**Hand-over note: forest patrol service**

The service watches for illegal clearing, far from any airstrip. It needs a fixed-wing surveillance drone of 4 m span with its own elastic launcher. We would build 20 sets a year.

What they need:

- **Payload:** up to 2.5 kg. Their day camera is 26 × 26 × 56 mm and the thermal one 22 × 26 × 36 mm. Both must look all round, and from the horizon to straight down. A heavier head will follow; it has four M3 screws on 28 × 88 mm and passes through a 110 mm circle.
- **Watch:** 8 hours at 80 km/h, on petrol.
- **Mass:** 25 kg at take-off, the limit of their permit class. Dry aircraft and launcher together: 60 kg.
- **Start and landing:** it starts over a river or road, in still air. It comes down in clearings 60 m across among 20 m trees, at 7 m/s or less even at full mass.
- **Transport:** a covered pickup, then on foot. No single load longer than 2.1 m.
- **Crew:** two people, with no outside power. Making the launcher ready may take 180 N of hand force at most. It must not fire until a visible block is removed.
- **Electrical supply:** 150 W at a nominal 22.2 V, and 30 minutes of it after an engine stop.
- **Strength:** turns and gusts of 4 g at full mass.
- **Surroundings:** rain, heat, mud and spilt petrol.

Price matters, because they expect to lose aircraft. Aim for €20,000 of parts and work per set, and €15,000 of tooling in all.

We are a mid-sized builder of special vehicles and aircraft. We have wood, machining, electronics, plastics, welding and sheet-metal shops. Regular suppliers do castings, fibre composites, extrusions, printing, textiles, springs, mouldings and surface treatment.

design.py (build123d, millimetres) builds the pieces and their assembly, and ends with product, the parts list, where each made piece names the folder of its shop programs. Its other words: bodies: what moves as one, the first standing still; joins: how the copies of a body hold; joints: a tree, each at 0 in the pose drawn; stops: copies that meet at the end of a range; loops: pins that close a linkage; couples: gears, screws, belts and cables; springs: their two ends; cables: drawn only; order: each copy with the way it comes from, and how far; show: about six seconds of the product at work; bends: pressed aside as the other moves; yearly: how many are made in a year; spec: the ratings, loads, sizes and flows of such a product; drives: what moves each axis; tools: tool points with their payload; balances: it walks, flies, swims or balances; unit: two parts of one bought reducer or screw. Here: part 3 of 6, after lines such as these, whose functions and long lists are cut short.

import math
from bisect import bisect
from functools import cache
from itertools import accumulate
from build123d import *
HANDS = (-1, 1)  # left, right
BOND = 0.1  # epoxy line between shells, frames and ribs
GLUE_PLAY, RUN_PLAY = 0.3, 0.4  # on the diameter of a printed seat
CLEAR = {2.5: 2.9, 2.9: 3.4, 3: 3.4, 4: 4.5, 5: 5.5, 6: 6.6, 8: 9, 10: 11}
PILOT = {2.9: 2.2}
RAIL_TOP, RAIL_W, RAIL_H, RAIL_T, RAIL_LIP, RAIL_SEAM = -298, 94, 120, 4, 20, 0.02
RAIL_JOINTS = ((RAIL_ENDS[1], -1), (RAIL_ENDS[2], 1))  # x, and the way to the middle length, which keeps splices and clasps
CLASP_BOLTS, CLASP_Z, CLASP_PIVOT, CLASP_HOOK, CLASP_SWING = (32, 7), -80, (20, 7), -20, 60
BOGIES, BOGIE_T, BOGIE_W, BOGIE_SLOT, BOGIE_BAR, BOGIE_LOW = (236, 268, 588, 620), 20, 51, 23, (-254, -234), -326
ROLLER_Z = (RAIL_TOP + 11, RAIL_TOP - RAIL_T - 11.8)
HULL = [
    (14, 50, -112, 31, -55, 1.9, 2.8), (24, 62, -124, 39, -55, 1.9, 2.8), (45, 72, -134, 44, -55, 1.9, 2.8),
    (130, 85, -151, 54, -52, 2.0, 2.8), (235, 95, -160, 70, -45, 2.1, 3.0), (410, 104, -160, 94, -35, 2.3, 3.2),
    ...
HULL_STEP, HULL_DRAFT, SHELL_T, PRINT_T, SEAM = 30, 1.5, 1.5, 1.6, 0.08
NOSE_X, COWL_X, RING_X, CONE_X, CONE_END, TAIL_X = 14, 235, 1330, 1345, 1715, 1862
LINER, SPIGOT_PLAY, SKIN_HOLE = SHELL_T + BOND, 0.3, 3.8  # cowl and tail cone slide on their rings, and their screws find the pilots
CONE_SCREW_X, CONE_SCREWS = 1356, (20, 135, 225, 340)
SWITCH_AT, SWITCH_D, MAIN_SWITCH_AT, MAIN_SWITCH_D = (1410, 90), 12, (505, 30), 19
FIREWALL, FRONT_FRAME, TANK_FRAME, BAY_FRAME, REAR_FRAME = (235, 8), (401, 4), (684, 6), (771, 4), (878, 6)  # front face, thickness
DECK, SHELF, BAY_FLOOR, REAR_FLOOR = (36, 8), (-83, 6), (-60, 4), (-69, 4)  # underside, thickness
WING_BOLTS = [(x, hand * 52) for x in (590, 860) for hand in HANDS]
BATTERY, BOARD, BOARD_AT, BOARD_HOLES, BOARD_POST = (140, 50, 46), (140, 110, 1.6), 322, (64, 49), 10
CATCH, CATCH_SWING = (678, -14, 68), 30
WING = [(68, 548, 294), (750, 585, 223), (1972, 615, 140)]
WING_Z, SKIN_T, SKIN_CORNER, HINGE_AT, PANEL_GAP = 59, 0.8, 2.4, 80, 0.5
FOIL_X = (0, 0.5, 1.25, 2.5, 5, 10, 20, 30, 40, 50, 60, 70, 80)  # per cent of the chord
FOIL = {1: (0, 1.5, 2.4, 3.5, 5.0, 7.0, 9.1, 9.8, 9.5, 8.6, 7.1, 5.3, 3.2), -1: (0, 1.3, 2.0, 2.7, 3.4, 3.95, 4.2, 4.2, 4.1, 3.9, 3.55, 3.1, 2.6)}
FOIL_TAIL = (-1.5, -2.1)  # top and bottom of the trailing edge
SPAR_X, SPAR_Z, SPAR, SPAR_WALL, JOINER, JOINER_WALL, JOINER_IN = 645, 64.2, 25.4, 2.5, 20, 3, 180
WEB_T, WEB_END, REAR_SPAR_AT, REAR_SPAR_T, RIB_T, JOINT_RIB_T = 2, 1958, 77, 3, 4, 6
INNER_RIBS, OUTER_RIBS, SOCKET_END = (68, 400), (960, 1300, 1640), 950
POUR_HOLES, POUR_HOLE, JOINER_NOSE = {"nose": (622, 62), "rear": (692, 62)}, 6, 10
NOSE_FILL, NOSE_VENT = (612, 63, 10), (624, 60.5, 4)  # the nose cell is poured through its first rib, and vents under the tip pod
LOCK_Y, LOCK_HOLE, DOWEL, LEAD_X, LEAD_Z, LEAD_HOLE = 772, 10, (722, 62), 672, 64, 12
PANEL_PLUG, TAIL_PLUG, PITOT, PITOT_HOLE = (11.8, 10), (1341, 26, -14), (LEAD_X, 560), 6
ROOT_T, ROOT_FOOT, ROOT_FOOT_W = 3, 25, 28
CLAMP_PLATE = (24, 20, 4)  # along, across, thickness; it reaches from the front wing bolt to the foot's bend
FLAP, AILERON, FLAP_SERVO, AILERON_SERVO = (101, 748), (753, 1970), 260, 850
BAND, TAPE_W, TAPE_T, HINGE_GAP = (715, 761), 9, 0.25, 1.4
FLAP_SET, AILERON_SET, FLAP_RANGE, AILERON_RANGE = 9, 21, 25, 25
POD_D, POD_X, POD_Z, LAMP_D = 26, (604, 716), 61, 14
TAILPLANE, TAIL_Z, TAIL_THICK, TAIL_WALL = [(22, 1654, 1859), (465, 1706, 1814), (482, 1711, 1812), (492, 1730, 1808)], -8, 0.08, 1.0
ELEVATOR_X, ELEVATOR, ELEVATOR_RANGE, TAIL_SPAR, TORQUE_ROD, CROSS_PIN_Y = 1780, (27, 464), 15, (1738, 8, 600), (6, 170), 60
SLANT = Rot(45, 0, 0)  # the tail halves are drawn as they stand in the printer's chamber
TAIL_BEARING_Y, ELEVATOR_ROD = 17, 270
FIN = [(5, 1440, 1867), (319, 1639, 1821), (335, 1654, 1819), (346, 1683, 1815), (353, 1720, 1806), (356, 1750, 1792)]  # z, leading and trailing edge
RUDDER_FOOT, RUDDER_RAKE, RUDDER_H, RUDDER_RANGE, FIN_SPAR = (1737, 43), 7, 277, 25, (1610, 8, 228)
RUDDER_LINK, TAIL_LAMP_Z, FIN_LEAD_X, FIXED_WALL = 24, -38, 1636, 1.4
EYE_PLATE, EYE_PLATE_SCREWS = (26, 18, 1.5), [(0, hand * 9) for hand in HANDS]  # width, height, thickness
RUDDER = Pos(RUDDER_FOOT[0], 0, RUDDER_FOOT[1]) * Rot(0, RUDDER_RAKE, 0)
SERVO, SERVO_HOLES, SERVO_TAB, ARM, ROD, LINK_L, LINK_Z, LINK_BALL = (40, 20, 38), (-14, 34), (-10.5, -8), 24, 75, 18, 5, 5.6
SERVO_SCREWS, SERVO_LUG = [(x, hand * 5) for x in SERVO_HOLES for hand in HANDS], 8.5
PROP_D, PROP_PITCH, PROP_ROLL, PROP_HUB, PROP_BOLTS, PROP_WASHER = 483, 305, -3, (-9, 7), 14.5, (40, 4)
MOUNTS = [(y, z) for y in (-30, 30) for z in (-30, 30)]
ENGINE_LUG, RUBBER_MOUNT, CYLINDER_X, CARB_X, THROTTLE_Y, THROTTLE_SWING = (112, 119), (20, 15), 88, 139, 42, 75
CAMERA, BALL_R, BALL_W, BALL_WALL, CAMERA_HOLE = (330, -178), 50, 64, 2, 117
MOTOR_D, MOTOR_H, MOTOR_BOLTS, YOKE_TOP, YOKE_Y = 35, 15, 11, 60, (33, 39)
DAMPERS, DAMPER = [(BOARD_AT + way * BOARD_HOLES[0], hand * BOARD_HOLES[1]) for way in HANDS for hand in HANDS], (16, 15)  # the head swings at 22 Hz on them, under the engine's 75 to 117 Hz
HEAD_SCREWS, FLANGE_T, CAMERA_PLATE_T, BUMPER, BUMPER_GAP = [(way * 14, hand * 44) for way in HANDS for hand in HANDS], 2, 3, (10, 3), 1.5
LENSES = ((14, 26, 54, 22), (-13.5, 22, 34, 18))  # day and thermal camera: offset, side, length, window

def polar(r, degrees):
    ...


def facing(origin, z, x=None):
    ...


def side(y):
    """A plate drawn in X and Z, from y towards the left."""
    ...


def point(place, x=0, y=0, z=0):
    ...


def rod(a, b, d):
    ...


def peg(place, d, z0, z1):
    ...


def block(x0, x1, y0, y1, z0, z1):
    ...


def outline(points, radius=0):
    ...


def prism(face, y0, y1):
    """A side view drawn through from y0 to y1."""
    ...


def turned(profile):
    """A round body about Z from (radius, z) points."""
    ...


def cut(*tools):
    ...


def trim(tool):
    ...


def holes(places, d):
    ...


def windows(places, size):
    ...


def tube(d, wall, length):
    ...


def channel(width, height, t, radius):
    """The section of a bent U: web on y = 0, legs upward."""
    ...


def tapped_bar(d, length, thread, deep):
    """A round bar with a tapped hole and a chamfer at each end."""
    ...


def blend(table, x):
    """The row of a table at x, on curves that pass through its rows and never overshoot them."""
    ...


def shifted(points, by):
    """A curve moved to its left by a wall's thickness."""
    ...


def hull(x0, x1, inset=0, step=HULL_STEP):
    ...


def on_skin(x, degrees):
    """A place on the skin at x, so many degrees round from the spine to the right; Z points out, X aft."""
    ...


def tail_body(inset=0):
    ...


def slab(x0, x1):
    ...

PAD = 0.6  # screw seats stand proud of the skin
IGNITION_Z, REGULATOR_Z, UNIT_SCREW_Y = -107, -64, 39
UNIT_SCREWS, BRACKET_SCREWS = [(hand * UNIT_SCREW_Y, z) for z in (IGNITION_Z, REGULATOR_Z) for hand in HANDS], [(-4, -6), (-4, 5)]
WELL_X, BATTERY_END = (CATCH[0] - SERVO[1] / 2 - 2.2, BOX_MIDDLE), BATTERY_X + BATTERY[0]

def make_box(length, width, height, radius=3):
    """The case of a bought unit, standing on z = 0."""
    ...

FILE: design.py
# ---------------------------------------------------------------- servos and linkages

def make_servo_case():
    length, width, high = SERVO
    with BuildPart() as part:
        add(Pos(length / 4, 0, -high) * make_box(length, width, high, 2))
        add(block(SERVO_HOLES[0] - 3.5, SERVO_HOLES[1] + 3.5, -SERVO_LUG, SERVO_LUG, *SERVO_TAB))
        cut(rod((0, 0, -8), (0, 0, 0), 6.1), *(rod((*at, -12), (*at, -7), CLEAR[2.9]) for at in SERVO_SCREWS))  # the eyelets in its lugs
    return part.part


def make_servo_arm():
    with BuildPart() as part:
        with BuildSketch(Plane.XY.offset(LINK_Z - 3)):
            Circle(5.5)
            add(outline([(-5, 0), (5, 0), (3.5, ARM), (-3.5, ARM)]))
            with Locations((0, ARM)):
                Circle(3.5)
            holes([(0, ARM)], 3)
        extrude(amount=3)
        add(rod((0, 0, -7.9), (0, 0, LINK_Z - 1), 6))
    return part.part


def make_ball_link():
    with BuildPart() as part:
        add([rod((0, 0, 0.8), (0, 0, 4.2), 7.6), rod((2, 0, 2.5), (LINK_L, 0, 2.5), 4.6)])
        cut(Pos(0, 0, 2.5) * Solid.make_sphere(LINK_BALL / 2 + 0.04), rod((0, 0, 0), (0, 0, 5), 4.7), rod((8, 0, 2.5), (LINK_L, 0, 2.5), 3))
    return part.part


def make_link_ball():
    with BuildPart() as part:
        add([Pos(0, 0, 2.5) * Solid.make_sphere(LINK_BALL / 2), rod((0, 0, 0), (0, 0, 5), 4.4)])
        cut(rod((0, 0, -1), (0, 0, 6), 3.1))
    return part.part


class Linkage:
    """Servo, arm, rod and horn as a parallelogram. The frame's Z is the hinge, X runs from the servo to it, the arms hang to way * Y."""

    def __init__(self, frame, way, angle=0, length=ROD, drop=0):
        self.frame, self.way = frame, way
        self.case = frame * Pos(-math.sqrt(length ** 2 - drop ** 2), way * drop, 0)
        self.arm = self.case * Rot(0, 0, way * angle + 90 * (way - 1))
        self.horn = frame * Rot(0, 0, way * angle + 90 * (way - 1))
        self.eyes = [point(place, 0, ARM, LINK_Z) for place in (self.arm, self.horn)]
        self.axis = point(frame, z=1) - point(frame)
        along = (self.eyes[1] - self.eyes[0]).normalized()
        self.links = [facing(eye, self.axis, along * sense) for eye, sense in zip(self.eyes, (1, -1))]
        self.rod = facing(point(self.links[0], 10, 0, 2.5), along)
        self.pins = [link * Pos(0, 0, 5) for link in self.links]
        self.screws = [self.case * Pos(*at, SERVO_TAB[1]) for at in SERVO_SCREWS]


def servo_posts(place, y0, y1, z=(SERVO_TAB[0] - 10, SERVO_TAB[0])):
    posts = [block(x - 4, x + 3.8, y0, y1, *z) if x < 0 else block(x - 3.8, x + 4, y0, y1, *z) for x in SERVO_HOLES]
    return [place * (post - [rod((*at, -25), (*at, 0), PILOT[2.9]) for at in SERVO_SCREWS]) for post in posts]


FOOT_Y = SERVO[1] / 2 + 2.2


def make_servo_foot(way):
    """Posts on a base that lies opposite the arm."""
    with BuildPart() as part:
        add(block(-18, 38, -way * FOOT_Y, -way * (FOOT_Y - 2), -SERVO[2], -2))
        add(servo_posts(Pos(), -way * FOOT_Y, way * SERVO_LUG))
    return part.part


def make_catch_bracket():
    """It clips over the deck's edge, and the hatch's pull bears under the deck. The arm covers the lugs, so they are screwed on from behind."""
    x, y = WELL_X[0], (CATCH[1] + 2, CATCH[1] + SERVO[2])
    with BuildPart() as part:
        add(CATCH_DRIVE.case * block(-18, 38, -FOOT_Y, 2 - FOOT_Y, -SERVO[2], -2))
        add(servo_posts(CATCH_DRIVE.case, -FOOT_Y, SERVO_LUG, (SERVO_TAB[1], -2)))
        add([block(x - 16, x + 2, *y, *z) for z in ((sum(DECK) + BOND, sum(DECK) + 2), (DECK[0] - 5, DECK[0]))])
    return part.part


def servo_hatch(drive, way, body):
    """Posts on a cover that lies on the skin of body(inset), on the side way * Y of the servo."""
    with BuildPart() as part:
        add(drive.case * block(-22, 42, way * 3, way * 30, -42, 15))
        cut(body(-BOND))
        add(drive.case * block(-17, 37, way * 3, way * 30, -37, 7.2) - body(1.5))  # a pad locates it in the opening
        add(servo_posts(drive.case, -way * SERVO_LUG, way * 30))
        trim(body(-BOND - 1.2))
        if way == drive.way:
            cut(drive.case * block(-15, 15, 0, way * 40, LINK_Z - 3.8, LINK_Z + 0.8))
    return part.part


SERVO_OPENING = [(-19, -39), (39, -39), (39, 8), (-19, 8)]


# ---------------------------------------------------------------- wing

def chord(y):
    """Leading edge and chord at a station."""
    (y0, *a), (y1, *b) = WING[:2] if abs(y) <= WING[1][0] else WING[1:]
    return [p + (q - p) * (abs(y) - y0) / (y1 - y0) for p, q in zip(a, b)]


def foil(y, face, inset=0):
    """The upper (1) or lower (-1) surface at a station as (x, z) points from the nose to the hinge."""
    nose, c = chord(y)
    table = [(math.sqrt(x), z) for x, z in zip(FOIL_X, FOIL[face])]
    fine = shifted([(nose + c * u * u / 100, c * blend(table, u)[1] / 100) for u in (table[-1][0] * k / 160 for k in range(161))], -inset)
    points = [(nose + inset, 0), *fine[8:-1:8], (nose + c * HINGE_AT / 100 - inset, fine[-1][1] + 0.1 * inset)]
    return [(x, WING_Z + face * z) for x, z in points]


def foil_edges(y, face, inset, rim):
    """That surface, a rounded corner and the rear wall, ending rim above the parting plane."""
    points = [Vector(x, y, z) for x, z in foil(y, face, inset)]
    points[0] += Vector(0, 0, face * rim)
    heel = Vector(points[-1].X + chord(y)[1] / 500, y, WING_Z + face * rim)
    points[-1], shoulder = (points[-1] + (p - points[-1]).normalized() * 0.75 * (SKIN_CORNER - inset) for p in (points[-2], heel))
    back = Edge.make_spline(points, parameters=list(range(len(points))))
    return [back, Edge.make_tangent_arc(back @ 1, back % 1, shoulder), Edge.make_line(shoulder, heel)]


def wing_section(y, inset=0):
    return Wire(foil_edges(y, 1, inset, 0) + foil_edges(y, -1, inset, 0))


def wing_body(y0, y1, inset=0):
    return Solid.make_loft([wing_section(y, inset) for y in (y0, y1)], ruled=True)


def wing_height(y, x, face, inset):
    points = foil(y, face, inset)
    k = bisect([p[0] for p in points], x)
    (a, b), (c, d) = points[k - 1:k + 1]
    return b + (d - b) * (x - a) / (c - a)


PANELS = {"inner": (WING[0][0], WING[1][0]), "outer": (WING[1][0] + PANEL_GAP, WING[2][0])}
SURFACES = {"inner": (FLAP, FLAP_SERVO), "outer": (AILERON, AILERON_SERVO)}
TOP_SLOPE = math.degrees(math.atan2(FOIL[1][-1] - FOIL_TAIL[0], 100 - HINGE_AT))
WEDGE = TOP_SLOPE + math.degrees(math.atan2(FOIL[-1][-1] + FOIL_TAIL[1], 100 - HINGE_AT))
NOSE_LAND, HORN_T, HORN_TANG = 0.5, 3, (9, 27, 3)


def deflection(panel, hand):
    return FLAP_SET if panel == "inner" else -hand * AILERON_SET


def hinge_point(y):
    x, z = foil(y, 1)[-1]
    return Vector(x + HINGE_GAP / 2, y, z)


def hinge_frame(panel, hand):
    """On the top skin's rear edge at the servo: Z outboard along the hinge, X aft."""
    (y0, y1), y = SURFACES[panel]
    out = (hinge_point(hand * y1) - hinge_point(hand * y0)).normalized()
    return facing(hinge_point(hand * y), out, out.cross(Vector(0, 0, hand)))


@cache
def wing_drive(panel, hand):
    return Linkage(hinge_frame(panel, hand), hand, deflection(panel, hand), drop=3)


def surface_place(panel, hand):
    """A control surface lies with its top on z = 0, its nose along X and its horn at x = 0."""
    frame = hinge_frame(panel, hand) * Rot(0, 0, hand * (TOP_SLOPE + deflection(panel, hand))) * Pos(0, 0, LINK_Z - HORN_T / 2)
    return facing(point(frame), point(frame, y=hand) - point(frame), point(frame, z=hand) - point(frame))


def servo_opening(panel, hand):
    case = wing_drive(panel, hand).case
    return outline([tuple(point(case, x, hand * 13, z))[:2] for x, z in SERVO_OPENING], 4)


def make_wing_skin(panel, hand, face):
    def band(y):
        outer, inner = foil_edges(y, face, 0, SEAM), foil_edges(y, face, SKIN_T, SEAM)
        return Wire([*outer, Edge.make_line(outer[-1] @ 1, inner[-1] @ 1), *inner, Edge.make_line(inner[0] @ 0, outer[0] @ 0)])
    with BuildPart() as part:
        add(Solid.make_loft([band(hand * y) for y in PANELS[panel]], ruled=True))
        if face < 0:
            extrude(Pos(0, 0, WING_Z - 20) * servo_opening(panel, hand), 19, mode=Mode.SUBTRACT)
        if (panel, hand, face) == ("inner", 1, -1):
            cut(rod((*PITOT, WING_Z - 30), (*PITOT, WING_Z), PITOT_HOLE))
        if (panel, face) == ("outer", 1):
            cut(rod((SPAR_X, hand * LOCK_Y, WING_Z), (SPAR_X, hand * LOCK_Y, WING_Z + 30), LOCK_HOLE))
    return part.part


def surface_section(y):
    """Nose, top, trailing edge and underside of a control surface, as (aft, down) points."""
    c = chord(y)[1] / 100
    length, tail, slope = c * math.hypot(100 - HINGE_AT, FOIL[1][-1] - FOIL_TAIL[0]), c * (FOIL_TAIL[0] - FOIL_TAIL[1]), math.tan(math.radians(WEDGE))
    bevel = (tail + (length - HINGE_GAP / 2) * slope - NOSE_LAND) / (1 + slope)
    return [(HINGE_GAP / 2, 0), (length, 0), (length, tail), (HINGE_GAP / 2 + bevel, NOSE_LAND + bevel), (HINGE_GAP / 2, NOSE_LAND)]


def surface_ends(panel, hand):
    ends, servo = SURFACES[panel]
    return [(hand * (y - servo - LINK_Z + HORN_T / 2), surface_section(y)) for y in ends]


HORN_SLOT = (HORN_TANG[1] - HORN_TANG[0] + HORN_T + 0.2, HORN_T + 0.2)


def make_surface(panel, hand):
    with BuildPart() as part:
        add(Solid.make_loft([Wire.make_polygon([(x, *p) for p in points]) for x, points in surface_ends(panel, hand)], ruled=True))
        with BuildSketch(Plane.XY.offset(HORN_TANG[2])):
            with Locations((0, sum(HORN_TANG[:2]) / 2)):
                SlotOverall(*HORN_SLOT, rotation=90)
        extrude(amount=20, mode=Mode.SUBTRACT)
    return part.part


HORN_EYE = polar(ARM, 90 - TOP_SLOPE)


def make_horn():
    x0, x1, z = HORN_TANG
    with BuildPart() as part:
        with BuildSketch():
            add(outline([(x0, z), (x1, z), (x1, 9), (8.4, 26.6), (3.6, 19.6), (13, 13.5), (x0, 9)]))
            with Locations(HORN_EYE):
                Circle(4.4)
            holes([HORN_EYE], 3)
        extrude(amount=HORN_T / 2, both=True)
    return part.part


def make_hinge_tape(panel, hand):
    (y0, y1), servo = SURFACES[panel]
    y0, y1 = (y0 + 2, BAND[0] - 2) if panel == "inner" else (BAND[1] + 2, y1 - 2)
    lower = [polar(-TAPE_W, 11.4), (0, 0), polar(TAPE_W, TOP_SLOPE + deflection(panel, hand))]
    lift = lambda by: [(x, hand * (y - by)) for x, y in lower]
    with BuildPart() as part:
        extrude(Pos(0, 0, y0 - servo) * outline(lift(BOND) + lift(BOND + TAPE_T)[::-1]), y1 - y0, dir=(0, 0, 1))
    return part.part


def make_joint_band(hand):
    def band(y):
        outer, inner = ([foil_edges(y, face, -lift, 0)[0] for face in HANDS] for lift in (BOND + TAPE_T, BOND))
        return Wire([outer[0], Edge.make_line(outer[0] @ 1, inner[0] @ 1), inner[0], inner[1], Edge.make_line(inner[1] @ 1, outer[1] @ 1), outer[1]])
    with BuildPart() as part:
        add(Solid.make_loft([band(hand * y) for y in (BAND[0], WING[1][0], BAND[1])], ruled=True))
        trim(block(0, foil(BAND[1], 1)[-1][0] - 3, -2000, 2000, 0, 200))
    return part.part


def make_wing_servo_hatch(panel, hand):
    y = SURFACES[panel][1]
    return servo_hatch(wing_drive(panel, hand), hand, lambda inset: wing_body(hand * (y - 60), hand * (y + 30), inset))


def make_square_tube(size, wall, length):
    with BuildPart() as part:
        with BuildSketch():
            Rectangle(size, size)
            Rectangle(size - 2 * wall, size - 2 * wall, mode=Mode.SUBTRACT)
        extrude(amount=length)
    return part.part


def make_spar():
    return make_square_tube(SPAR, SPAR_WALL, 2 * WING[1][0])


def make_joiner():
    with BuildPart() as part:
        add(make_square_tube(JOINER, JOINER_WALL, 2 * JOINER_IN))
        cut(rod((0, -JOINER, z := JOINER_IN + LOCK_Y - WING[1][0]), (0, JOINER, z), 5))
    return part.part


def make_joiner_nose():
    """Leads the joiner into its socket."""
    plug = JOINER - 2 * JOINER_WALL - GLUE_PLAY
    with BuildPart() as part:
        with BuildSketch():
            Rectangle(JOINER - 0.2, JOINER - 0.2)
        extrude(amount=JOINER_NOSE, taper=17)
        add(block(-plug / 2, plug / 2, -plug / 2, plug / 2, -12, 0))
    return part.part


def make_joiner_socket():
    with BuildPart() as part:
        add(make_square_tube(SPAR, SPAR_WALL, SOCKET_END - PANELS["outer"][0]))
        cut(rod((0, -SPAR, z := LOCK_Y - PANELS["outer"][0]), (0, SPAR, z), CLEAR[5]))
    return part.part


def spar_blank(stations, x_at, t):
    """A web that stands between the skins at x_at(y), as (y, z) points."""
    top = [(y, min(wing_height(y, x_at(y) + dx, 1, SKIN_T + BOND) for dx in (0, t))) for y in stations]
    low = [(y, max(wing_height(y, x_at(y) + dx, -1, SKIN_T + BOND) for dx in (0, t))) for y in stations]
    return outline(low + top[::-1])


WEB_X = (SPAR_X - SPAR / 2 - WEB_T, SPAR_X + SPAR / 2)


def make_spar_web(k):
    y0 = PANELS["outer"][0]
    with BuildPart() as part:
        extrude(spar_blank([y0 + (WEB_END - y0) * n / 4 for n in range(5)], lambda y: WEB_X[k], WEB_T), WEB_T)
    return part.part


def rear_spar_x(y):
    nose, c = chord(y)
    return nose + c * REAR_SPAR_AT / 100 - REAR_SPAR_T / 2


def rear_spar_ends(panel):
    return PANELS[panel][0] + 1, min(PANELS[panel][1] - 1, WEB_END)


def make_rear_spar(panel):
    with BuildPart() as part:
        extrude(spar_blank(rear_spar_ends(panel), lambda y: rear_spar_x(y) - REAR_SPAR_T / 2, REAR_SPAR_T), REAR_SPAR_T / 2, both=True)
    return part.part


def rear_spar_place(panel, hand):
    y0, y1 = rear_spar_ends(panel)
    a, b = (Vector(rear_spar_x(y), hand * y, 0) for y in (y0, y1))
    along = (b - a).normalized()
    return facing(a - along * y0, along.cross(Vector(0, 0, 1)), along)


def make_rib(y, t, portion="whole"):
    """A rib from y outboard: the whole section round the spar, or its nose or rear part."""
    grip = SPAR / 2 + (WEB_T if y > WING[1][0] else 0)
    x0 = SPAR_X + grip if portion == "rear" else 0
    x1 = SPAR_X - grip if portion == "nose" else rear_spar_x(y + t) - REAR_SPAR_T / 2 - 0.1
    face = Face(side(y + t).inverse() * wing_section(y + t, SKIN_T + BOND))
    with BuildPart() as part:
        with BuildSketch():
            add(face if face.normal_at().Z > 0 else -face)
            add(outline([(x0, 0), (x1, 0), (x1, 200), (x0, 200)]), mode=Mode.INTERSECT)
            if portion == "whole":
                with Locations((SPAR_X, SPAR_Z)):
                    Rectangle(SPAR + 0.2, SPAR + 0.2, mode=Mode.SUBTRACT)
                windows([(712, 65)], (44, 14, 6))
            if portion != "nose":
                holes([(LEAD_X, LEAD_Z if y < 1000 else LEAD_Z - 1)], LEAD_HOLE if y < 1000 else LEAD_HOLE - 4)
            if portion == "rear" and t == JOINT_RIB_T:
                holes([DOWEL], 8.1)
            if portion == "nose" and y == PANELS["outer"][0]:
                holes([NOSE_FILL[:2]], NOSE_FILL[2])
            if y in OUTER_RIBS:
                holes([POUR_HOLES[portion]], POUR_HOLE)
        extrude(amount=t)
    return part.part


def make_wing_core(panel, hand, portion="whole"):
    """Foam, poured in the closed panel while it lies in its moulds."""
    inner, (_, servo) = panel == "inner", SURFACES[panel]
    y0 = INNER_RIBS[0] + RIB_T if inner else PANELS[panel][0] + JOINT_RIB_T if portion == "nose" else servo + 24
    y1 = WING[1][0] - JOINT_RIB_T if inner else WEB_END
    front = lambda y: WEB_X[1] + WEB_T if portion == "rear" else 0
    rear = lambda y: WEB_X[0] if portion == "nose" else rear_spar_x(y) - REAR_SPAR_T / 2 - BOND
    along = lambda at, d, start=y0 - 1, end=y1 + 1: rod((at[0], hand * start, at[1]), (at[0], hand * end, at[1]), d)
    with BuildPart() as part:
        add(wing_body(hand * y0, hand * y1, SKIN_T + BOND))
        extrude(outline([(front(y0), hand * y0), (rear(y0), hand * y0), (rear(y1), hand * y1), (front(y1), hand * y1)]), 100, mode=Mode.INTERSECT)
        for y in INNER_RIBS[1:] if inner else OUTER_RIBS:
            cut(block(500, 900, hand * y, hand * (y + RIB_T), 0, 100) - along((712, 65) if inner else POUR_HOLES[portion], POUR_HOLE - 0.2))
        cut(along((LEAD_X, LEAD_Z), LEAD_HOLE + 0.4))
        if inner:
            cut(block(SPAR_X - SPAR / 2, SPAR_X + SPAR / 2, 0, hand * WING[1][0], SPAR_Z - SPAR / 2, SPAR_Z + SPAR / 2), along(DOWEL, 8.2, y1 - 7))
            cut(wing_drive(panel, hand).case * block(-23, 43, -hand * 10.5, hand * 40, -56, 16), block(LEAD_X, LEAD_X + 36, hand * 165, hand * 210, 56, 72))
            if hand > 0:
                cut(rod((*PITOT, WING_Z - 30), (*PITOT, LEAD_Z), PITOT_HOLE))
    return part.part


ROOT_PLATE = [(556, 50), (608, 50), (608, 45), (842, 45), (842, 50), (874, 50), (874, 58), (790, 64), (700, 80), (600, 82), (556, 66)]
ROOT_Y = WING[0][0]


def make_root_plate(hand):
    with BuildPart() as part:
        with BuildSketch(Plane.XZ.offset(-hand * (ROOT_Y - ROOT_T / 2))):
            add(outline(ROOT_PLATE))
            with Locations((SPAR_X, SPAR_Z)):
                Rectangle(SPAR + 0.2, SPAR + 0.2, mode=Mode.SUBTRACT)
            holes([(LEAD_X, LEAD_Z)], LEAD_HOLE)
        extrude(amount=ROOT_T / 2, both=True)
        for x, y in WING_BOLTS[hand > 0::2]:
            with BuildSketch(Plane.YZ.offset(x)):
                add(Pos(0, sum(DECK)) * channel(2 * ROOT_Y, 10, ROOT_T, ROOT_T))
                add(outline([(hand * (ROOT_Y - ROOT_FOOT), 0), (hand * 100, 0), (hand * 100, ROOT_PLATE[0][1]), (hand * (ROOT_Y - ROOT_FOOT), ROOT_PLATE[0][1])]),
                    mode=Mode.INTERSECT)
            extrude(amount=ROOT_FOOT_W / 2, both=True)
            cut(rod((x, y, 0), (x, y, ROOT_PLATE[0][1]), CLEAR[6]))
    return part.part


def make_clamp_plate():
    """Stiffens a front wing foot, which the parachute's opening pulls up with 980 N."""
    with BuildPart() as part:
        with BuildSketch():
            RectangleRounded(*CLAMP_PLATE[:2], 2)
            holes([(0, 0)], CLEAR[6])
        extrude(amount=CLAMP_PLATE[2])
    return part.part


POD_Y = WING[2][0] + POD_D / 2 + 2


def pod_lamps(hand):
    y = hand * POD_Y
    return [facing((POD_X[0], y, POD_Z), (-1, 0, 0)), facing((POD_X[1], y, POD_Z), (1, 0, 0)),
            facing((sum(POD_X) / 2 - 6, hand * (POD_Y + POD_D / 2 - 3), POD_Z), (0, hand, 0))]

def make_tip_pod(hand):
    (x0, x1), tip, r = POD_X, WING[2][0], POD_D / 2
    axis = facing((0, hand * POD_Y, POD_Z), (1, 0, 0))
    with BuildPart() as part:
        add(axis * turned([(0, x0), (r - 4, x0), (r - 1, x0 + 6), (r, x0 + 16), (r, x1), (0, x1)]))
        add([wing_body(hand * (tip + 0.2), hand * (tip + 7)), wing_body(hand * (WEB_END + 0.5), hand * (tip + 1), SKIN_T + BOND)])
        cut(peg(axis, POD_D - 8, x0 + 10, x1 - 10), rod((LEAD_X, hand * WEB_END, POD_Z + 2), (LEAD_X, hand * POD_Y, POD_Z + 2), 6))
        x, z, d = NOSE_VENT
        cut(rod((x, hand * WEB_END, z), (x, hand * (tip + 3.5), z), d), rod((x, hand * (tip + 2.5), z + 1), (x, hand * (tip + 2.5), z - POD_D), d))
        for place in pod_lamps(hand):
            cut(peg(place, 8 + GLUE_PLAY, -11, 0), peg(place, LAMP_D + 0.4, 0, 10))
    return part.part


def make_lamp():
    return turned([(0, -8), (4, -8), (4, 0), (LAMP_D / 2, 0), (LAMP_D / 2, 2), (5, 4), (2.5, 5), (0, 5.3)])


def make_panel_connector(plug):
    r, length = PANEL_PLUG[0] / 2, PANEL_PLUG[1]
    if plug:
        return turned([(0, -6), (4, -6), (4.5, -5.5), (4.5, 0), (r, 0), (r, length), (0, length)])
    return turned([(0, -length), (r, -length), (r, 0), (5, 0), (4.5, -0.5), (4.5, PANEL_GAP - 6), (0, PANEL_GAP - 6)])


def make_joint_connector(plug):
    """It has no latch; its insert floats 0.5 in its shell, and the plug's tapered nose finds it as the panel slides home."""
    r, length = PANEL_PLUG[0] / 2, PANEL_PLUG[1]
    if plug:
        return turned([(0, -6), (2.8, -6), (4, -3.5), (4, 0), (r, 0), (r, length), (0, length)])
    return turned([(0, -length), (r, -length), (r, 0), (5.3, 0), (4.5, -1.5), (4.5, PANEL_GAP - 6), (0, PANEL_GAP - 6)])


def make_pitot():
    with BuildPart() as part:
        add([block(-12, 12, -5, 5, -2, 0), block(-6, 6, -1.5, 1.5, -14, -1), rod((8, 0, -14), (-130, 0, -14), 6)])
    return part.part


# ---------------------------------------------------------------- tail

def thickness(nose, tail, x):
    """Half the thickness of a symmetric tail section, with a trailing edge of 1 mm."""
    s = max(x - nose, 0) / (tail - nose)
    return 5 * TAIL_THICK * (tail - nose) * (0.2969 * math.sqrt(s) - 0.126 * s - 0.3516 * s ** 2 + 0.2843 * s ** 3 - 0.1036 * s ** 4) + 0.5 * s


def tail_section(place, nose, tail, inset=0, end=None):
    """A tail section on the place's XY plane; with a positive inset, the room in it as far as end."""
    start, end = nose + (0.05 * (tail - nose) if inset > 0 else 0), end or tail
    xs = [start + (end - start) * (k / 12) ** 2 for k in range(13)]
    upper, lower = ([point(place, x, way * (thickness(nose, tail, x) - 1.05 * inset)) for x in xs] for way in (1, -1))
    if not inset:
        return Wire([Edge.make_spline(upper[::-1] + lower[1:], parameters=list(range(25))), Edge.make_line(lower[-1], upper[-1])])
    curves = [Edge.make_spline(points, parameters=list(range(13))) for points in (upper, lower)]
    return Wire([curves[0], Edge.make_line(upper[-1], lower[-1]), curves[1], Edge.make_line(lower[0], upper[0])])


def edges_at(table, at):
    (s0, *a), (s1, *b) = table[:2]
    return [p + (q - p) * (at - s0) / (s1 - s0) for p, q in zip(a, b)]


def flap_section(place, radius, length):
    """A round nose about the hinge, and straight flanks to a trailing edge of 1 mm."""
    at = lambda x, y: point(place, x, y)
    return Wire([Edge.make_three_point_arc(at(0, radius), at(-radius, 0), at(0, -radius)),
                 *Wire.make_polygon([at(0, -radius), at(length, -0.5), at(length, 0.5), at(0, radius)], close=False).edges()])


def flap_room(place, radius, length, start):
    half = lambda x: radius + (0.5 - radius) * x / length - TAIL_WALL
    end = length * (radius - TAIL_WALL - 0.6) / (radius - 0.5)
    return Wire.make_polygon([point(place, x, way * half(x)) for x, way in ((start, 1), (start, -1), (end, -1), (end, 1))])


def elevator_radius(y):
    return thickness(*edges_at(TAILPLANE, y), ELEVATOR_X)


def slanted(piece):
    with BuildPart() as part:
        add(SLANT * piece)
    return part.part


def make_tailplane():
    """One half; turned over it is the other."""
    root, cap = TAILPLANE[0][0], TAILPLANE[1][0]
    cove = lambda y: ELEVATOR_X - elevator_radius(y) - 0.7
    nose, flank_y = TAILPLANE[0][1] - 4, lambda x: blend(HULL, x)[1] + 0.4
    spar_x, spar_d, spar_l = TAIL_SPAR
    with BuildPart() as part:
        add(Solid.make_loft([tail_section(side(y), *ends) for y, *ends in TAILPLANE], ruled=True))
        cut(Solid.make_loft([tail_section(side(y), *edges_at(TAILPLANE, y), FIXED_WALL, cove(y) - 1.5) for y in (root - 2, cap - 8)], ruled=True))
        add([block(spar_x - 5.5, spar_x + 5.5, y, y + 30, -(h := thickness(*edges_at(TAILPLANE, y + 30), spar_x + 5.5) - 0.3), h) for y in (root + 4, spar_l / 2 - 30)])
        add([block(spar_x - 5.5, spar_x + 5.5, root + 4, root + 34, -7, 7)])
        cut(rod((spar_x, 0, 0), (spar_x, spar_l / 2 + 1, 0), spar_d + GLUE_PLAY), rod((ELEVATOR_X, cap - 1, 0), (ELEVATOR_X, cap + 40, 0), 2 + GLUE_PLAY))
        extrude(outline([(nose, 0), (nose, flank_y(nose)), (cove(root), flank_y(ELEVATOR_X) + 1.2), (cove(cap), cap), (1900, cap), (1900, 0)]), 20, both=True,
                mode=Mode.SUBTRACT)
    return slanted(part.part)


def make_elevator():
    """One half, about its hinge."""
    size = lambda y: (side(y), elevator_radius(y), edges_at(TAILPLANE, y)[1] - ELEVATOR_X)
    with BuildPart() as part:
        add(Solid.make_loft([flap_section(*size(y)) for y in (ELEVATOR[0], TORQUE_ROD[1] / 2, ELEVATOR[1])], ruled=True))
        cut(Solid.make_loft([flap_room(*size(y), 4.5) for y in (ELEVATOR[0] - 1, ELEVATOR[1] - 10)], ruled=True))
        cut(rod((0, 0, 0), (0, TORQUE_ROD[1] / 2 + 1, 0), TORQUE_ROD[0] + GLUE_PLAY), rod((0, ELEVATOR[1] - 13, 0), (0, ELEVATOR[1] + 1, 0), 2 + RUN_PLAY))
        cut(rod((0, CROSS_PIN_Y, -10), (0, CROSS_PIN_Y, 10), 2 + GLUE_PLAY))
    return slanted(part.part)


FIN_SPAR_L, TAIL_SPAR_WALL = FIN_SPAR[2] - FIN_SPAR[1], 1


def make_tail_spar(length):
    return tube(TAIL_SPAR[1], TAIL_SPAR_WALL, length)


ROD_PLAY, DIMPLE = 0.03, (3.1, 1)  # the rod is bonded in its bearings; the horn's set screw sits in the dimple


def make_torque_rod():
    d, length = TORQUE_ROD
    with BuildPart() as part:
        Cylinder((d - ROD_PLAY) / 2, length)
        cut(*(rod((0, -d, hand * CROSS_PIN_Y), (0, d, hand * CROSS_PIN_Y), 2.1) for hand in HANDS))
        cut(rod((d / 2 - DIMPLE[1], 0, 0), (d, 0, 0), DIMPLE[0]))
    return part.part


ELEVATOR_HORN_T = 6


def make_elevator_horn():
    with BuildPart() as part:
        with BuildSketch():
            Circle(8)
            add(outline([(-7.9, 1.3), (7.9, 1.3), (3.95, ARM + 0.6), (-3.95, ARM + 0.6)]))
            with Locations((0, ARM)):
                Circle(4)
            holes([(0, 0)], TORQUE_ROD[0] + 0.05)
            holes([(0, ARM)], 3)
        extrude(amount=ELEVATOR_HORN_T)
        cut(rod((0, 0, ELEVATOR_HORN_T / 2), (9, 0, ELEVATOR_HORN_T / 2), 3))
    return part.part


def rudder_size(z):
    """Nose radius and chord of the rudder, z along its hinge."""
    at = point(RUDDER, z=z)
    nose, tail = edges_at(FIN, at.Z)
    return thickness(nose, tail, at.X), tail - at.X


ELEVATOR_DRIVE = Linkage(facing((ELEVATOR_X, -2, TAIL_Z), (0, 1, 0), (1, 0, 0)), 1, length=ELEVATOR_ROD)
RUDDER_DRIVE = Linkage(RUDDER * Pos(0, 0, RUDDER_LINK) * Rot(180, 0, 0), 1)
CATCH_DRIVE = Linkage(facing((*CATCH[:2], CATCH[2] - ROD), (0, -1, 0), (0, 0, -1)), 1, 90)
THROTTLE_DRIVE = Linkage(facing((CARB_X, THROTTLE_Y, 0), (0, 1, 0), (-1, 0, 0)), -1, -THROTTLE_SWING / 2)
RUDDER_TOP, STUB_TOP = FIN[1][0] - 1, RUDDER_FOOT[1] - 1
FIN_FOOT = [(1420, 0), (1420, 60), (1500, 51), (1650, 37), (1711, 31), (1711, STUB_TOP + 3), (1760, STUB_TOP + 3), (1760, 0)]  # solid where it is bonded on


def fin_body(inset=0):
    rows = FIN[:2] if inset else FIN
    return Solid.make_loft([tail_section(Pos(0, 0, z), nose, tail, inset) for z, nose, tail in rows], ruled=True)


def make_fin():
    cove = lambda z: tuple(point(RUDDER, -rudder_size(z)[0] - 0.8, 0, z))[::2]
    top = cove(RUDDER_H)
    room = lambda z, end: tail_section(Pos(0, 0, z), *edges_at(FIN, z), FIXED_WALL, end)
    case = RUDDER_DRIVE.case
    with BuildPart() as part:
        add(fin_body())
        cut(Solid.make_loft([room(FIN[0][0] - 1, CONE_END + 5), room(RUDDER_TOP - 4, top[0] - 3)], ruled=True) - prism(outline(FIN_FOOT), -30, 30))
        cut(rod((FIN_LEAD_X, 0, 20), (FIN_LEAD_X, 0, 60), 8))
        for z in (46, FIN_SPAR[2] - 20):  # collars round the spar
            half = thickness(*edges_at(FIN, z + 14), FIN_SPAR[0] - 6) - 0.2
            add(block(FIN_SPAR[0] - 6, FIN_SPAR[0] + 6, -half, half, z, z + 14))
        cut(tail_body(-BOND))
        cut(prism(outline([(CONE_END, -10), (CONE_END, STUB_TOP + BOND), (cove(0)[0], STUB_TOP + BOND), (top[0], FIN[1][0] + 0.4), (1900, FIN[1][0] + 0.4),
                        (1900, -10)]), -30, 30))
        cut(peg(Pos(FIN_SPAR[0], 0, 0), TAIL_SPAR[1] + GLUE_PLAY, 0, FIN_SPAR[2] + 1), peg(RUDDER, 3 + GLUE_PLAY, RUDDER_H - 2, RUDDER_H + 45))
        cut(case * block(-19, 39, -30, -4, -39, 8), case * block(-14, 14, 4, 30, LINK_Z - 4, LINK_Z + 9.5), case * block(-7, 22, -30, 8, 0, LINK_Z + 1))
    return part.part


def make_rudder():
    """About its hinge, which is Z."""
    size = lambda z: (Pos(0, 0, z), *rudder_size(z))
    with BuildPart() as part:
        add(Solid.make_loft([flap_section(*size(z)) for z in (-2, RUDDER_H + 12)], ruled=True))
        cut(Solid.make_loft([flap_room(*size(z), start) for z, start in ((-3, 18), (RUDDER_H - 6, 3))], ruled=True))
        trim(RUDDER.inverse() * block(1700, 1900, -30, 30, RUDDER_FOOT[1] + 2, RUDDER_TOP))
        cut(rod((0, 0, -2), (0, 0, 15), 3 + RUN_PLAY), rod((0, 0, RUDDER_H - 16), (0, 0, RUDDER_H + 12), 3 + RUN_PLAY))
        cut(block(2.9, 14.1, -20, 3, RUDDER_LINK - LINK_Z - 0.1, RUDDER_LINK - LINK_Z + HORN_T + 0.1))
    return part.part


def make_rudder_horn():
    with BuildPart() as part:
        with BuildSketch():
            add(outline([(3, -3), (14, -3), (14, 9), (3.6, ARM + 2.4), (-3.6, ARM - 2.4), (3, 12)]))
            with Locations((0, ARM)):
                Circle(4.4)
            holes([(0, ARM)], 3)
        extrude(amount=HORN_T)
    return part.part


def make_fin_servo_hatch():
    return servo_hatch(RUDDER_DRIVE, -1, fin_body)


def make_rod_fairing():
    place = RUDDER_DRIVE.case * Pos(0, ARM - 6, LINK_Z + 2.5) * Rot(0, 90, 0)
    hood = lambda r, nose: place * (turned([(0, nose), (0.6 * r, nose + 2), (0.9 * r, nose + 7), (r, nose + 14), (r, 16), (0, 16)]))
    with BuildPart() as part:
        add([hood(13, -30), place * block(-13, 13, -12, 0, -16, 16)])
        cut(hood(12, -29), place * block(-12, 12, -13, 0, -15, 17), peg(place, 24, 10, 17), fin_body(-BOND), RUDDER_DRIVE.case * block(-50, 50, -30, 6, -30, 30))
    return part.part


SERVO_SHELF, TAIL_EYE = TAIL_Z + FOOT_Y, facing((TAIL_X, 0, TAIL_Z), (1, 0, 0), (0, 0, 1))


def make_cone():
    places = [on_skin(CONE_SCREW_X, a) for a in CONE_SCREWS]
    switch, spar = on_skin(*SWITCH_AT), Pos(FIN_SPAR[0], 0, 0)
    with BuildPart() as part:
        add(slab(CONE_X, CONE_END))
        cut(hull(CONE_X - 2, CONE_END + 2, PRINT_T))
        add([block(1485, FIN_SPAR[0] + 8, -80, 80, SERVO_SHELF, SERVO_SHELF + 1.6), peg(spar, 12, SERVO_SHELF + 1, 60)])
        trim(tail_body())
        add(hull(CONE_END - 5, CONE_END, 1) - hull(CONE_END - 6, CONE_END + 1, PRINT_T + 1.8))
        add(hull(CONE_END - 3, CONE_END + 9, PRINT_T + BOND) - hull(CONE_END - 4, CONE_END + 10, PRINT_T + 1.6))
        add([*(peg(place, 9, -1, PAD) for place in places), peg(switch, 20, -4, PAD)])
        cut(*(peg(place, SKIN_HOLE, -4, 2) for place in places), peg(switch, SWITCH_D + GLUE_PLAY, -6, 2), peg(spar, TAIL_SPAR[1] + GLUE_PLAY, FIN_SPAR[1], 60))
        cut(rod((FIN_LEAD_X, 0, 20), (FIN_LEAD_X, 0, 50), 8), rod((1580, 0, -5), (1580, 0, 15), 24))
        cut(*(peg(place, 6, 20, 80) for place in ELEVATOR_DRIVE.screws))  # a driver reaches the servo's screws
    return part.part


def make_tail_end():
    elevator = lambda y0, y1, d: rod((ELEVATOR_X, y0, TAIL_Z), (ELEVATOR_X, y1, TAIL_Z), d)
    spar = lambda d: rod((TAIL_SPAR[0], -40, TAIL_Z), (TAIL_SPAR[0], 40, TAIL_Z), d)
    skid = outline([(CONE_END + 0.3, -100), (TAIL_X - 24, -100), (TAIL_X, -46), (TAIL_X, 60), (CONE_END + 0.3, 60)])
    with BuildPart() as part:
        add(prism(skid, -60, 60))
        cut(hull(CONE_END - 2, TAIL_X - 12, PRINT_T))
        add([spar(TAIL_SPAR[1] + 2.6), *(elevator(hand * (TAIL_BEARING_Y - 2), hand * 40, 17) for hand in HANDS)])
        trim(tail_body())
        add((fin_body() & block(CONE_END + 0.3, TAIL_X - 4, -30, 30, 0, STUB_TOP)) - tail_body(1))
        cut(prism(outline([(1752, 10), (1810, 4), (1810, STUB_TOP - 2), (1752, STUB_TOP - 2)]), -3, 3))
        cut(spar(TAIL_SPAR[1] + GLUE_PLAY), elevator(-40, 40, 10), *(elevator(hand * TAIL_BEARING_Y, hand * 40, 13 + GLUE_PLAY) for hand in HANDS))
        cut(peg(RUDDER, 3 + GLUE_PLAY, -11, 3), rod((ELEVATOR_X, 0, TAIL_Z - ARM), (ELEVATOR_X, 40, TAIL_Z - ARM), 7))
        cut(rod((TAIL_X - 14, 0, TAIL_LAMP_Z), (TAIL_X, 0, TAIL_LAMP_Z), 8 + GLUE_PLAY), rod((TAIL_X - 14, 0, TAIL_Z), (TAIL_X, 0, TAIL_Z), 5))
        cut(*(peg(TAIL_EYE * Pos(*at), PILOT[2.9], -13, 0) for at in EYE_PLATE_SCREWS))
    return part.part


def make_eye_plate():
    """Holds the eye's insert in against the bridle's pull; X points up."""
    width, high, t = EYE_PLATE
    with BuildPart() as part:
        with BuildSketch() as plan:
            Rectangle(high, width)
            fillet(plan.vertices().group_by(Axis.X)[-1], 6)
            fillet(plan.vertices().group_by(Axis.X)[0], 2)
            windows([(-high / 2, 0)], (8, 9, 1.5))
            holes([(0, 0)], CLEAR[4])
            holes(EYE_PLATE_SCREWS, CLEAR[2.9])
        extrude(amount=t)
    return part.part


def make_tail_eye():
    with BuildPart() as part:
        add([rod((0, 0, -8), (0, 0, 0), 4), rod((0, 0, 0), (0, 0, 3), 10), Solid.make_torus(5.5, 2, Plane((0, 0, 8.5), z_dir=(1, 0, 0)))])
    return part.part


def make_switch(d):
    r = d / 2
    return turned([(0, -d - 8), (r, -d - 8), (r, 0), (r + 2, 0), (r + 2, 2), (r - 1.5, 2), (r - 1.5, 3), (0, 3)])


# ---------------------------------------------------------------- engine

def on_axis(x0, x1, d, y=0, z=0):
    return rod((x0, y, z), (x1, y, z), d)


def make_engine():
    cylinder = Pos(CYLINDER_X, 0, 0)
    with BuildPart() as part:
        with BuildSketch(Plane.YZ.offset(ENGINE_LUG[0])):
            for turn in (45, -45):
                SlotOverall(98, 13, rotation=turn)
            holes(MOUNTS, CLEAR[5])
        extrude(amount=ENGINE_LUG[1] - ENGINE_LUG[0])
        add([on_axis(31, 64, 26), on_axis(62, ENGINE_LUG[1], 52), block(ENGINE_LUG[1], 160, -14, 14, -14, 14), on_axis(160, 172, 26)])
        add([peg(cylinder, 44, -100, -15), peg(cylinder, 20, -128, -100), *(peg(cylinder, 66, z - 2, z) for z in range(-42, -103, -6))])
        add(rod((CARB_X, 0, 0), (CARB_X, THROTTLE_Y - 6, 0), 10))
        cut(on_axis(30, 100, 12.1), rod((CARB_X, 10, 0), (CARB_X, THROTTLE_Y, 0), 6.1), on_axis(150, 172, 16))
    return part.part


PROP = facing((0, 0, 0), (-1, 0, 0), (0, *polar(1, PROP_ROLL)))
PROP_SCREWS = [polar(PROP_BOLTS, 45 + 90 * k) for k in range(4)]


def make_crankshaft():
    with BuildPart() as part:
        add(turned([(0, -99), (6, -99), (6, -19), (20, -19), (20, -PROP_HUB[1]), (5, -PROP_HUB[1]), (5, 13), (0, 13)]))
        cut(*(peg(Pos(*p, 0), 5, -19, 0) for p in PROP_SCREWS))
    return part.part


def make_generator(rotor):
    profile = [(6, 25), (28, 25), (30, 27), (30, 50), (26.5, 50), (26.5, 29), (6, 29)] if rotor else [(13, 31), (26, 31), (26, 49), (13, 49)]
    return turned(profile)


def make_silencer():
    with BuildPart() as part:
        add([on_axis(94, 166, 36, -53, -62), block(78, 106, -42, -33, -72, -52), rod((128, -53, -62), (128, -82, -62), 14)])
        cut(rod((128, -68, -62), (128, -82, -62), 11))
    return part.part


def make_throttle_lever():
    with BuildPart() as part:
        add([make_servo_arm(), rod((0, 0, 10.1 - THROTTLE_Y), (0, 0, 0), 6)])
    return part.part


def make_throttle_bracket():
    case = THROTTLE_DRIVE.case
    with BuildPart() as part:
        add(case * make_servo_foot(-1))
        add([block(COWL_X - 3, COWL_X, -9, THROTTLE_Y - 2, -11, FOOT_Y), block(COWL_X - 12, COWL_X, THROTTLE_Y - SERVO[2], THROTTLE_Y - 2, FOOT_Y - 2, FOOT_Y)])
        cut(*(on_axis(COWL_X - 4, COWL_X, CLEAR[2.9], y, z) for y, z in BRACKET_SCREWS))
    return part.part


def make_flanged_unit():
    with BuildPart() as part:
        add([make_box(66, 40, 22), block(-44, 44, -6, 6, 0, 2)])
        cut(*(peg(Pos(hand * UNIT_SCREW_Y, 0), CLEAR[2.9], 0, 2) for hand in HANDS))
    return part.part


STANDOFF_BAR = (12, COWL_X - RUBBER_MOUNT[1] - ENGINE_LUG[1], 5, 14)


def make_engine_standoff():
    return tapped_bar(*STANDOFF_BAR)


def make_propeller():
    def blade_section(r, wide, thick):
        pitch = min(math.degrees(math.atan(PROP_PITCH / (2 * math.pi * r))), 32)
        return Wire([Edge.make_ellipse(wide / 2, thick / 2, Plane((r, 0, min(r / 14, 4)), x_dir=(0, *polar(1, pitch)), z_dir=(1, 0, 0)))])
    blade = Solid.make_loft([blade_section(*s) for s in ((16, 22, 10), (45, 30, 9), (85, 42, 7), (130, 44, 5.5), (175, 37, 4), (215, 24, 2.6), (PROP_D / 2, 8, 1.4))])
    with BuildPart() as part:
        add([rod((0, 0, -PROP_HUB[1]), (0, 0, -PROP_HUB[0]), 42), blade, blade.rotate(Axis.Z, 180)])
        cut(peg(Pos(), 10.05, -20, 20), *(peg(Pos(*p, 0), 5.2, -20, 20) for p in PROP_SCREWS))
    return part.part


def make_prop_washer():
    with BuildPart() as part:
        with BuildSketch():
            Circle(PROP_WASHER[0] / 2)
            holes([(0, 0)], 10.2)
            holes(PROP_SCREWS, CLEAR[5])
        extrude(amount=PROP_WASHER[1])
    return part.part


# ---------------------------------------------------------------- camera head, about the ball's centre, looking down

MOTOR_SCREWS = [polar(MOTOR_BOLTS, 90 + 120 * k) for k in range(3)]
PAN_MOTOR, TILT_MOTOR = Pos(0, 0, YOKE_TOP), facing((0, YOKE_Y[0] - MOTOR_H, 0), (0, 1, 0), (1, 0, 0))
BALL_SPLIT, BALL_FACE, SEAT = -14, -42, 2.4


def make_gimbal_motor(rotor):
    r = MOTOR_D / 2
    profile = [(4.2, 0), (r, 0), (r, 11.5), (15, 11.5), (15, 4), (4.2, 4)] if rotor else [(3, 0.2), (4.15, 0.2), (4.15, 4.1), (14.5, 4.1), (14.5, 12), (r, 12),
                    (r, MOTOR_H), (3, MOTOR_H)]
    with BuildPart() as part:
        add(turned(profile))
        cut(*(peg(Pos(*p, 0), 2.5, *((0, 4) if rotor else (MOTOR_H - 5, MOTOR_H))) for p in MOTOR_SCREWS))
    return part.part


def motor_screws(place, face):
    """Screws into the rotor (0) or the stator (1) of a motor."""
    return [place * Pos(*p, MOTOR_H + SEAT if face else -SEAT) * Rot(180 * (1 - face), 0, 0) for p in MOTOR_SCREWS]


def screw_seats(places):
    cut(*(peg(place, CLEAR[2.5], -SEAT, 0) for place in places), *(peg(place, 5.2, 0, 4) for place in places))


def make_camera_plate():
    """Hangs on the dampers; at launch its rear ends meet the bumpers on the front frame."""
    with BuildPart() as part:
        with BuildSketch():
            for hand in HANDS:
                with Locations((BOARD_AT, 0)):
                    SlotCenterToCenter(2 * math.hypot(*BOARD_HOLES), 2 * (FRONT_FRAME[0] - BUMPER[1] - BUMPER_GAP - DAMPERS[-1][0]),
                                       rotation=math.degrees(math.atan2(hand * BOARD_HOLES[1], BOARD_HOLES[0])))
            with Locations((CAMERA[0], 0)):
                RectangleRounded(52, 102, 8)
            holes(DAMPERS, CLEAR[3])
            holes([(CAMERA[0], 0)], 29)
            holes([(CAMERA[0] + x, y) for x, y in HEAD_SCREWS], 3)
        extrude(amount=CAMERA_PLATE_T)
    return part.part


def make_head_flange():
    """The head drops out through the belly once its four screws are drawn; a key reaches them through the yoke."""
    with BuildPart() as part:
        with BuildSketch():
            RectangleRounded(40, 100, 6)
            holes(HEAD_SCREWS, CLEAR[3])
            holes([(0, 0)], 9)
            holes(MOTOR_SCREWS, CLEAR[2.5])
        extrude(amount=FLANGE_T)
    return part.part


def make_bumper(d, high):
    return turned([(0, 0), (d / 2, 0), (0.42 * d, -high), (0, -high)])


def make_damper():
    """Four loops of wire rope between two bars: a stud on top, a tapped hole below."""
    (length, high), bar = DAMPER, 4
    with BuildPart() as part:
        add([Pos(0, 0, z) * make_box(6, length, bar, 1) for z in (0, high - bar)])
        add([Solid.make_torus((high - bar) / 2, 0.5, Plane((0, hand * y, high / 2), z_dir=(0, 1, 0))) for hand in HANDS for y in (3.5, 6)])
        add(rod((0, 0, high), (0, 0, high + 10), 3))
        cut(rod((0, 0, 0), (0, 0, bar), 3))
    return part.part


def make_yoke():
    with BuildPart() as part:
        add(turned([(4, YOKE_TOP - 5), (BALL_R + 1.5, YOKE_TOP - 5), (BALL_R + 1.5, 16), (BALL_R + 3.3, 16), (BALL_R + 3.3, YOKE_TOP), (4, YOKE_TOP)]))
        for hand in HANDS:
            with BuildSketch(Plane.XZ.offset(-hand * sum(YOKE_Y) / 2)):
                Circle(22)
                Rectangle(44, YOKE_TOP - 1, align=(Align.CENTER, Align.MIN))
            extrude(amount=(YOKE_Y[1] - YOKE_Y[0]) / 2, both=True)
        cut(rod((0, -YOKE_Y[0] - 1, 0), (0, -YOKE_Y[1], 0), 16 + GLUE_PLAY), rod((0, -YOKE_Y[1], 0), (0, 0, 0), 13), rod((0, 0, 0), (0, YOKE_Y[1], 0), 6))
        cut(*(rod((0, hand * 25, YOKE_TOP - 10), (0, hand * 45, YOKE_TOP - 10), 6) for hand in HANDS))
        cut(*(peg(Pos(*at), 7, YOKE_TOP - 5, YOKE_TOP) for at in HEAD_SCREWS))
        screw_seats(motor_screws(PAN_MOTOR, 0) + motor_screws(TILT_MOTOR, 1))
    return part.part


def ball(inset):
    return Solid.make_sphere(BALL_R - inset, Plane.XZ) & block(-60, 60, inset - BALL_W / 2, BALL_W / 2 - inset, BALL_FACE + 2 * inset, 60)


def make_ball_body():
    floor = YOKE_Y[0] - MOTOR_H
    with BuildPart() as part:
        add(ball(0))
        cut(ball(BALL_WALL), block(-60, 60, -60, BALL_SPLIT, -60, 60))
        add(rod((0, floor - 5, 0), (0, BALL_W / 2 - 1, 0), MOTOR_D + 6))
        cut(rod((0, floor, 0), (0, BALL_W, 0), MOTOR_D + 2), rod((0, 0, 0), (0, floor, 0), 6))
        screw_seats(motor_screws(TILT_MOTOR, 0))
        for x, _, _, window in LENSES:
            cut(peg(at := Pos(x, 0, BALL_FACE), window + GLUE_PLAY, -1, 2), peg(at, window - 4, 0, 6))
    return part.part


def make_ball_cap():
    with BuildPart() as part:
        add(ball(0))
        cut(ball(BALL_WALL), block(-60, 60, BALL_SPLIT, 60, -60, 60))
        add(rod((0, -BALL_W / 2 + 1, 0), (0, -BALL_W / 2 + 9, 0), 14))
        cut(rod((0, -BALL_W, 0), (0, 0, 0), 8 + GLUE_PLAY))
    return part.part


TILT_AXLE = (5, 7.98, 10.4, 15, 17)  # bore, seat, head, shoulder, length


def make_tilt_axle():
    bore, seat, head, shoulder, length = TILT_AXLE
    with BuildPart() as part:
        with BuildSketch(Plane.XZ):
            add(outline([(bore / 2, 0), (seat / 2, 0), (seat / 2, shoulder), (head / 2, shoulder), (head / 2, length), (bore / 2, length)]))
        revolve(axis=Axis.Z)
    return part.part


def make_camera(k):
    _, across, length, window = LENSES[k]
    with BuildPart() as part:
        add([block(-across / 2, across / 2, -13, 13, 8, length + 2), rod((0, 0, 0), (0, 0, 8), window - 4.4)])
    return part.part


# ---------------------------------------------------------------- where the copies stand, in the datum

AFT, AHEAD, RIGHT, LEFT, UP, DOWN = (1, 0, 0), (-1, 0, 0), (0, 1, 0), (0, -1, 0), (0, 0, 1), (0, 0, -1)
SIDES = {-1: "left", 1: "right"}
ROLLER, TAIL_BEARING, TILT_BEARING, WASHER = (8, 22, 7), (6, 13, 5), (8, 16, 5), (8.4, 16, 1.6)  # 608, 686, 688, ISO 7089
MOUNT_WASHER, SLEEVE_L = (5.3, 15, 1.2), ELEVATOR_ROD - 40  # ISO 7093; the carbon tube that keeps the long pushrod from buckling
RAIL_FLOOR, HEAD = RAIL_TOP - RAIL_H, Pos(CAMERA[0], 0, CAMERA[1])
BOARD_Z, CAMERA_PLATE_Z = sum(SHELF) + BOARD_POST, CAMERA[1] + YOKE_TOP + MOTOR_H + FLANGE_T
PITOT_Z = wing_height(PITOT[1] - 5, PITOT[0] - 12, -1, -BOND)
AUTOPILOT, RECEIVER = (46, 84, 18), (50, 50, 16)
RELEASE, RELEASE_AT, BATTERY_PLUG, BATTERY_PLUG_AT = (38, 28, 20), (512, -46), (24, 16, 8, 2), (552, 46)
WING_SURFACES = [("outer", -1), ("inner", -1), ("inner", 1), ("outer", 1)]
LINKAGES = [*(wing_drive(*surface) for surface in WING_SURFACES), RUDDER_DRIVE, THROTTLE_DRIVE, ELEVATOR_DRIVE]
SERVOS = [*LINKAGES, CATCH_DRIVE]
RIBS = {"Root rib": (INNER_RIBS[0], RIB_T, "whole"), "Middle rib": (INNER_RIBS[1], RIB_T, "whole"),
        **{f"{name} {portion} rib": (y, t, portion) for portion in ("nose", "rear") for name, y, t in
           (("Centre joint", WING[1][0] - JOINT_RIB_T, JOINT_RIB_T), ("Panel joint", PANELS["outer"][0], JOINT_RIB_T),
            *zip(("First", "Second", "Third"), OUTER_RIBS, [RIB_T] * 3))}}


def across(x, y, z):
    """Left and right at y from the centre, with Z pointing outboard."""
    return [facing((x, hand * y, z), (0, hand, 0), (-hand, 0, 0)) for hand in HANDS]


def plates(y, t):
    """A left and a right plate, from y outboard."""
    return [side(-y), side(y + t)]


def lifted(places, z):
    return [place * Pos(0, 0, z) for place in places]


ROLLERS = [place for x in BOGIES for z in ROLLER_Z for place in across(x + BOGIE_T / 2, BOGIE_W / 2, z)]
CLASPS = [facing((x, hand * RAIL_W / 2, RAIL_TOP + CLASP_Z), (0, hand, 0), (way, 0, 0)) for x, way in RAIL_JOINTS for hand in HANDS]
SPLICES = [facing((x, 0, RAIL_FLOOR + RAIL_T), UP, (way, 0, 0)) for x, way in RAIL_JOINTS]
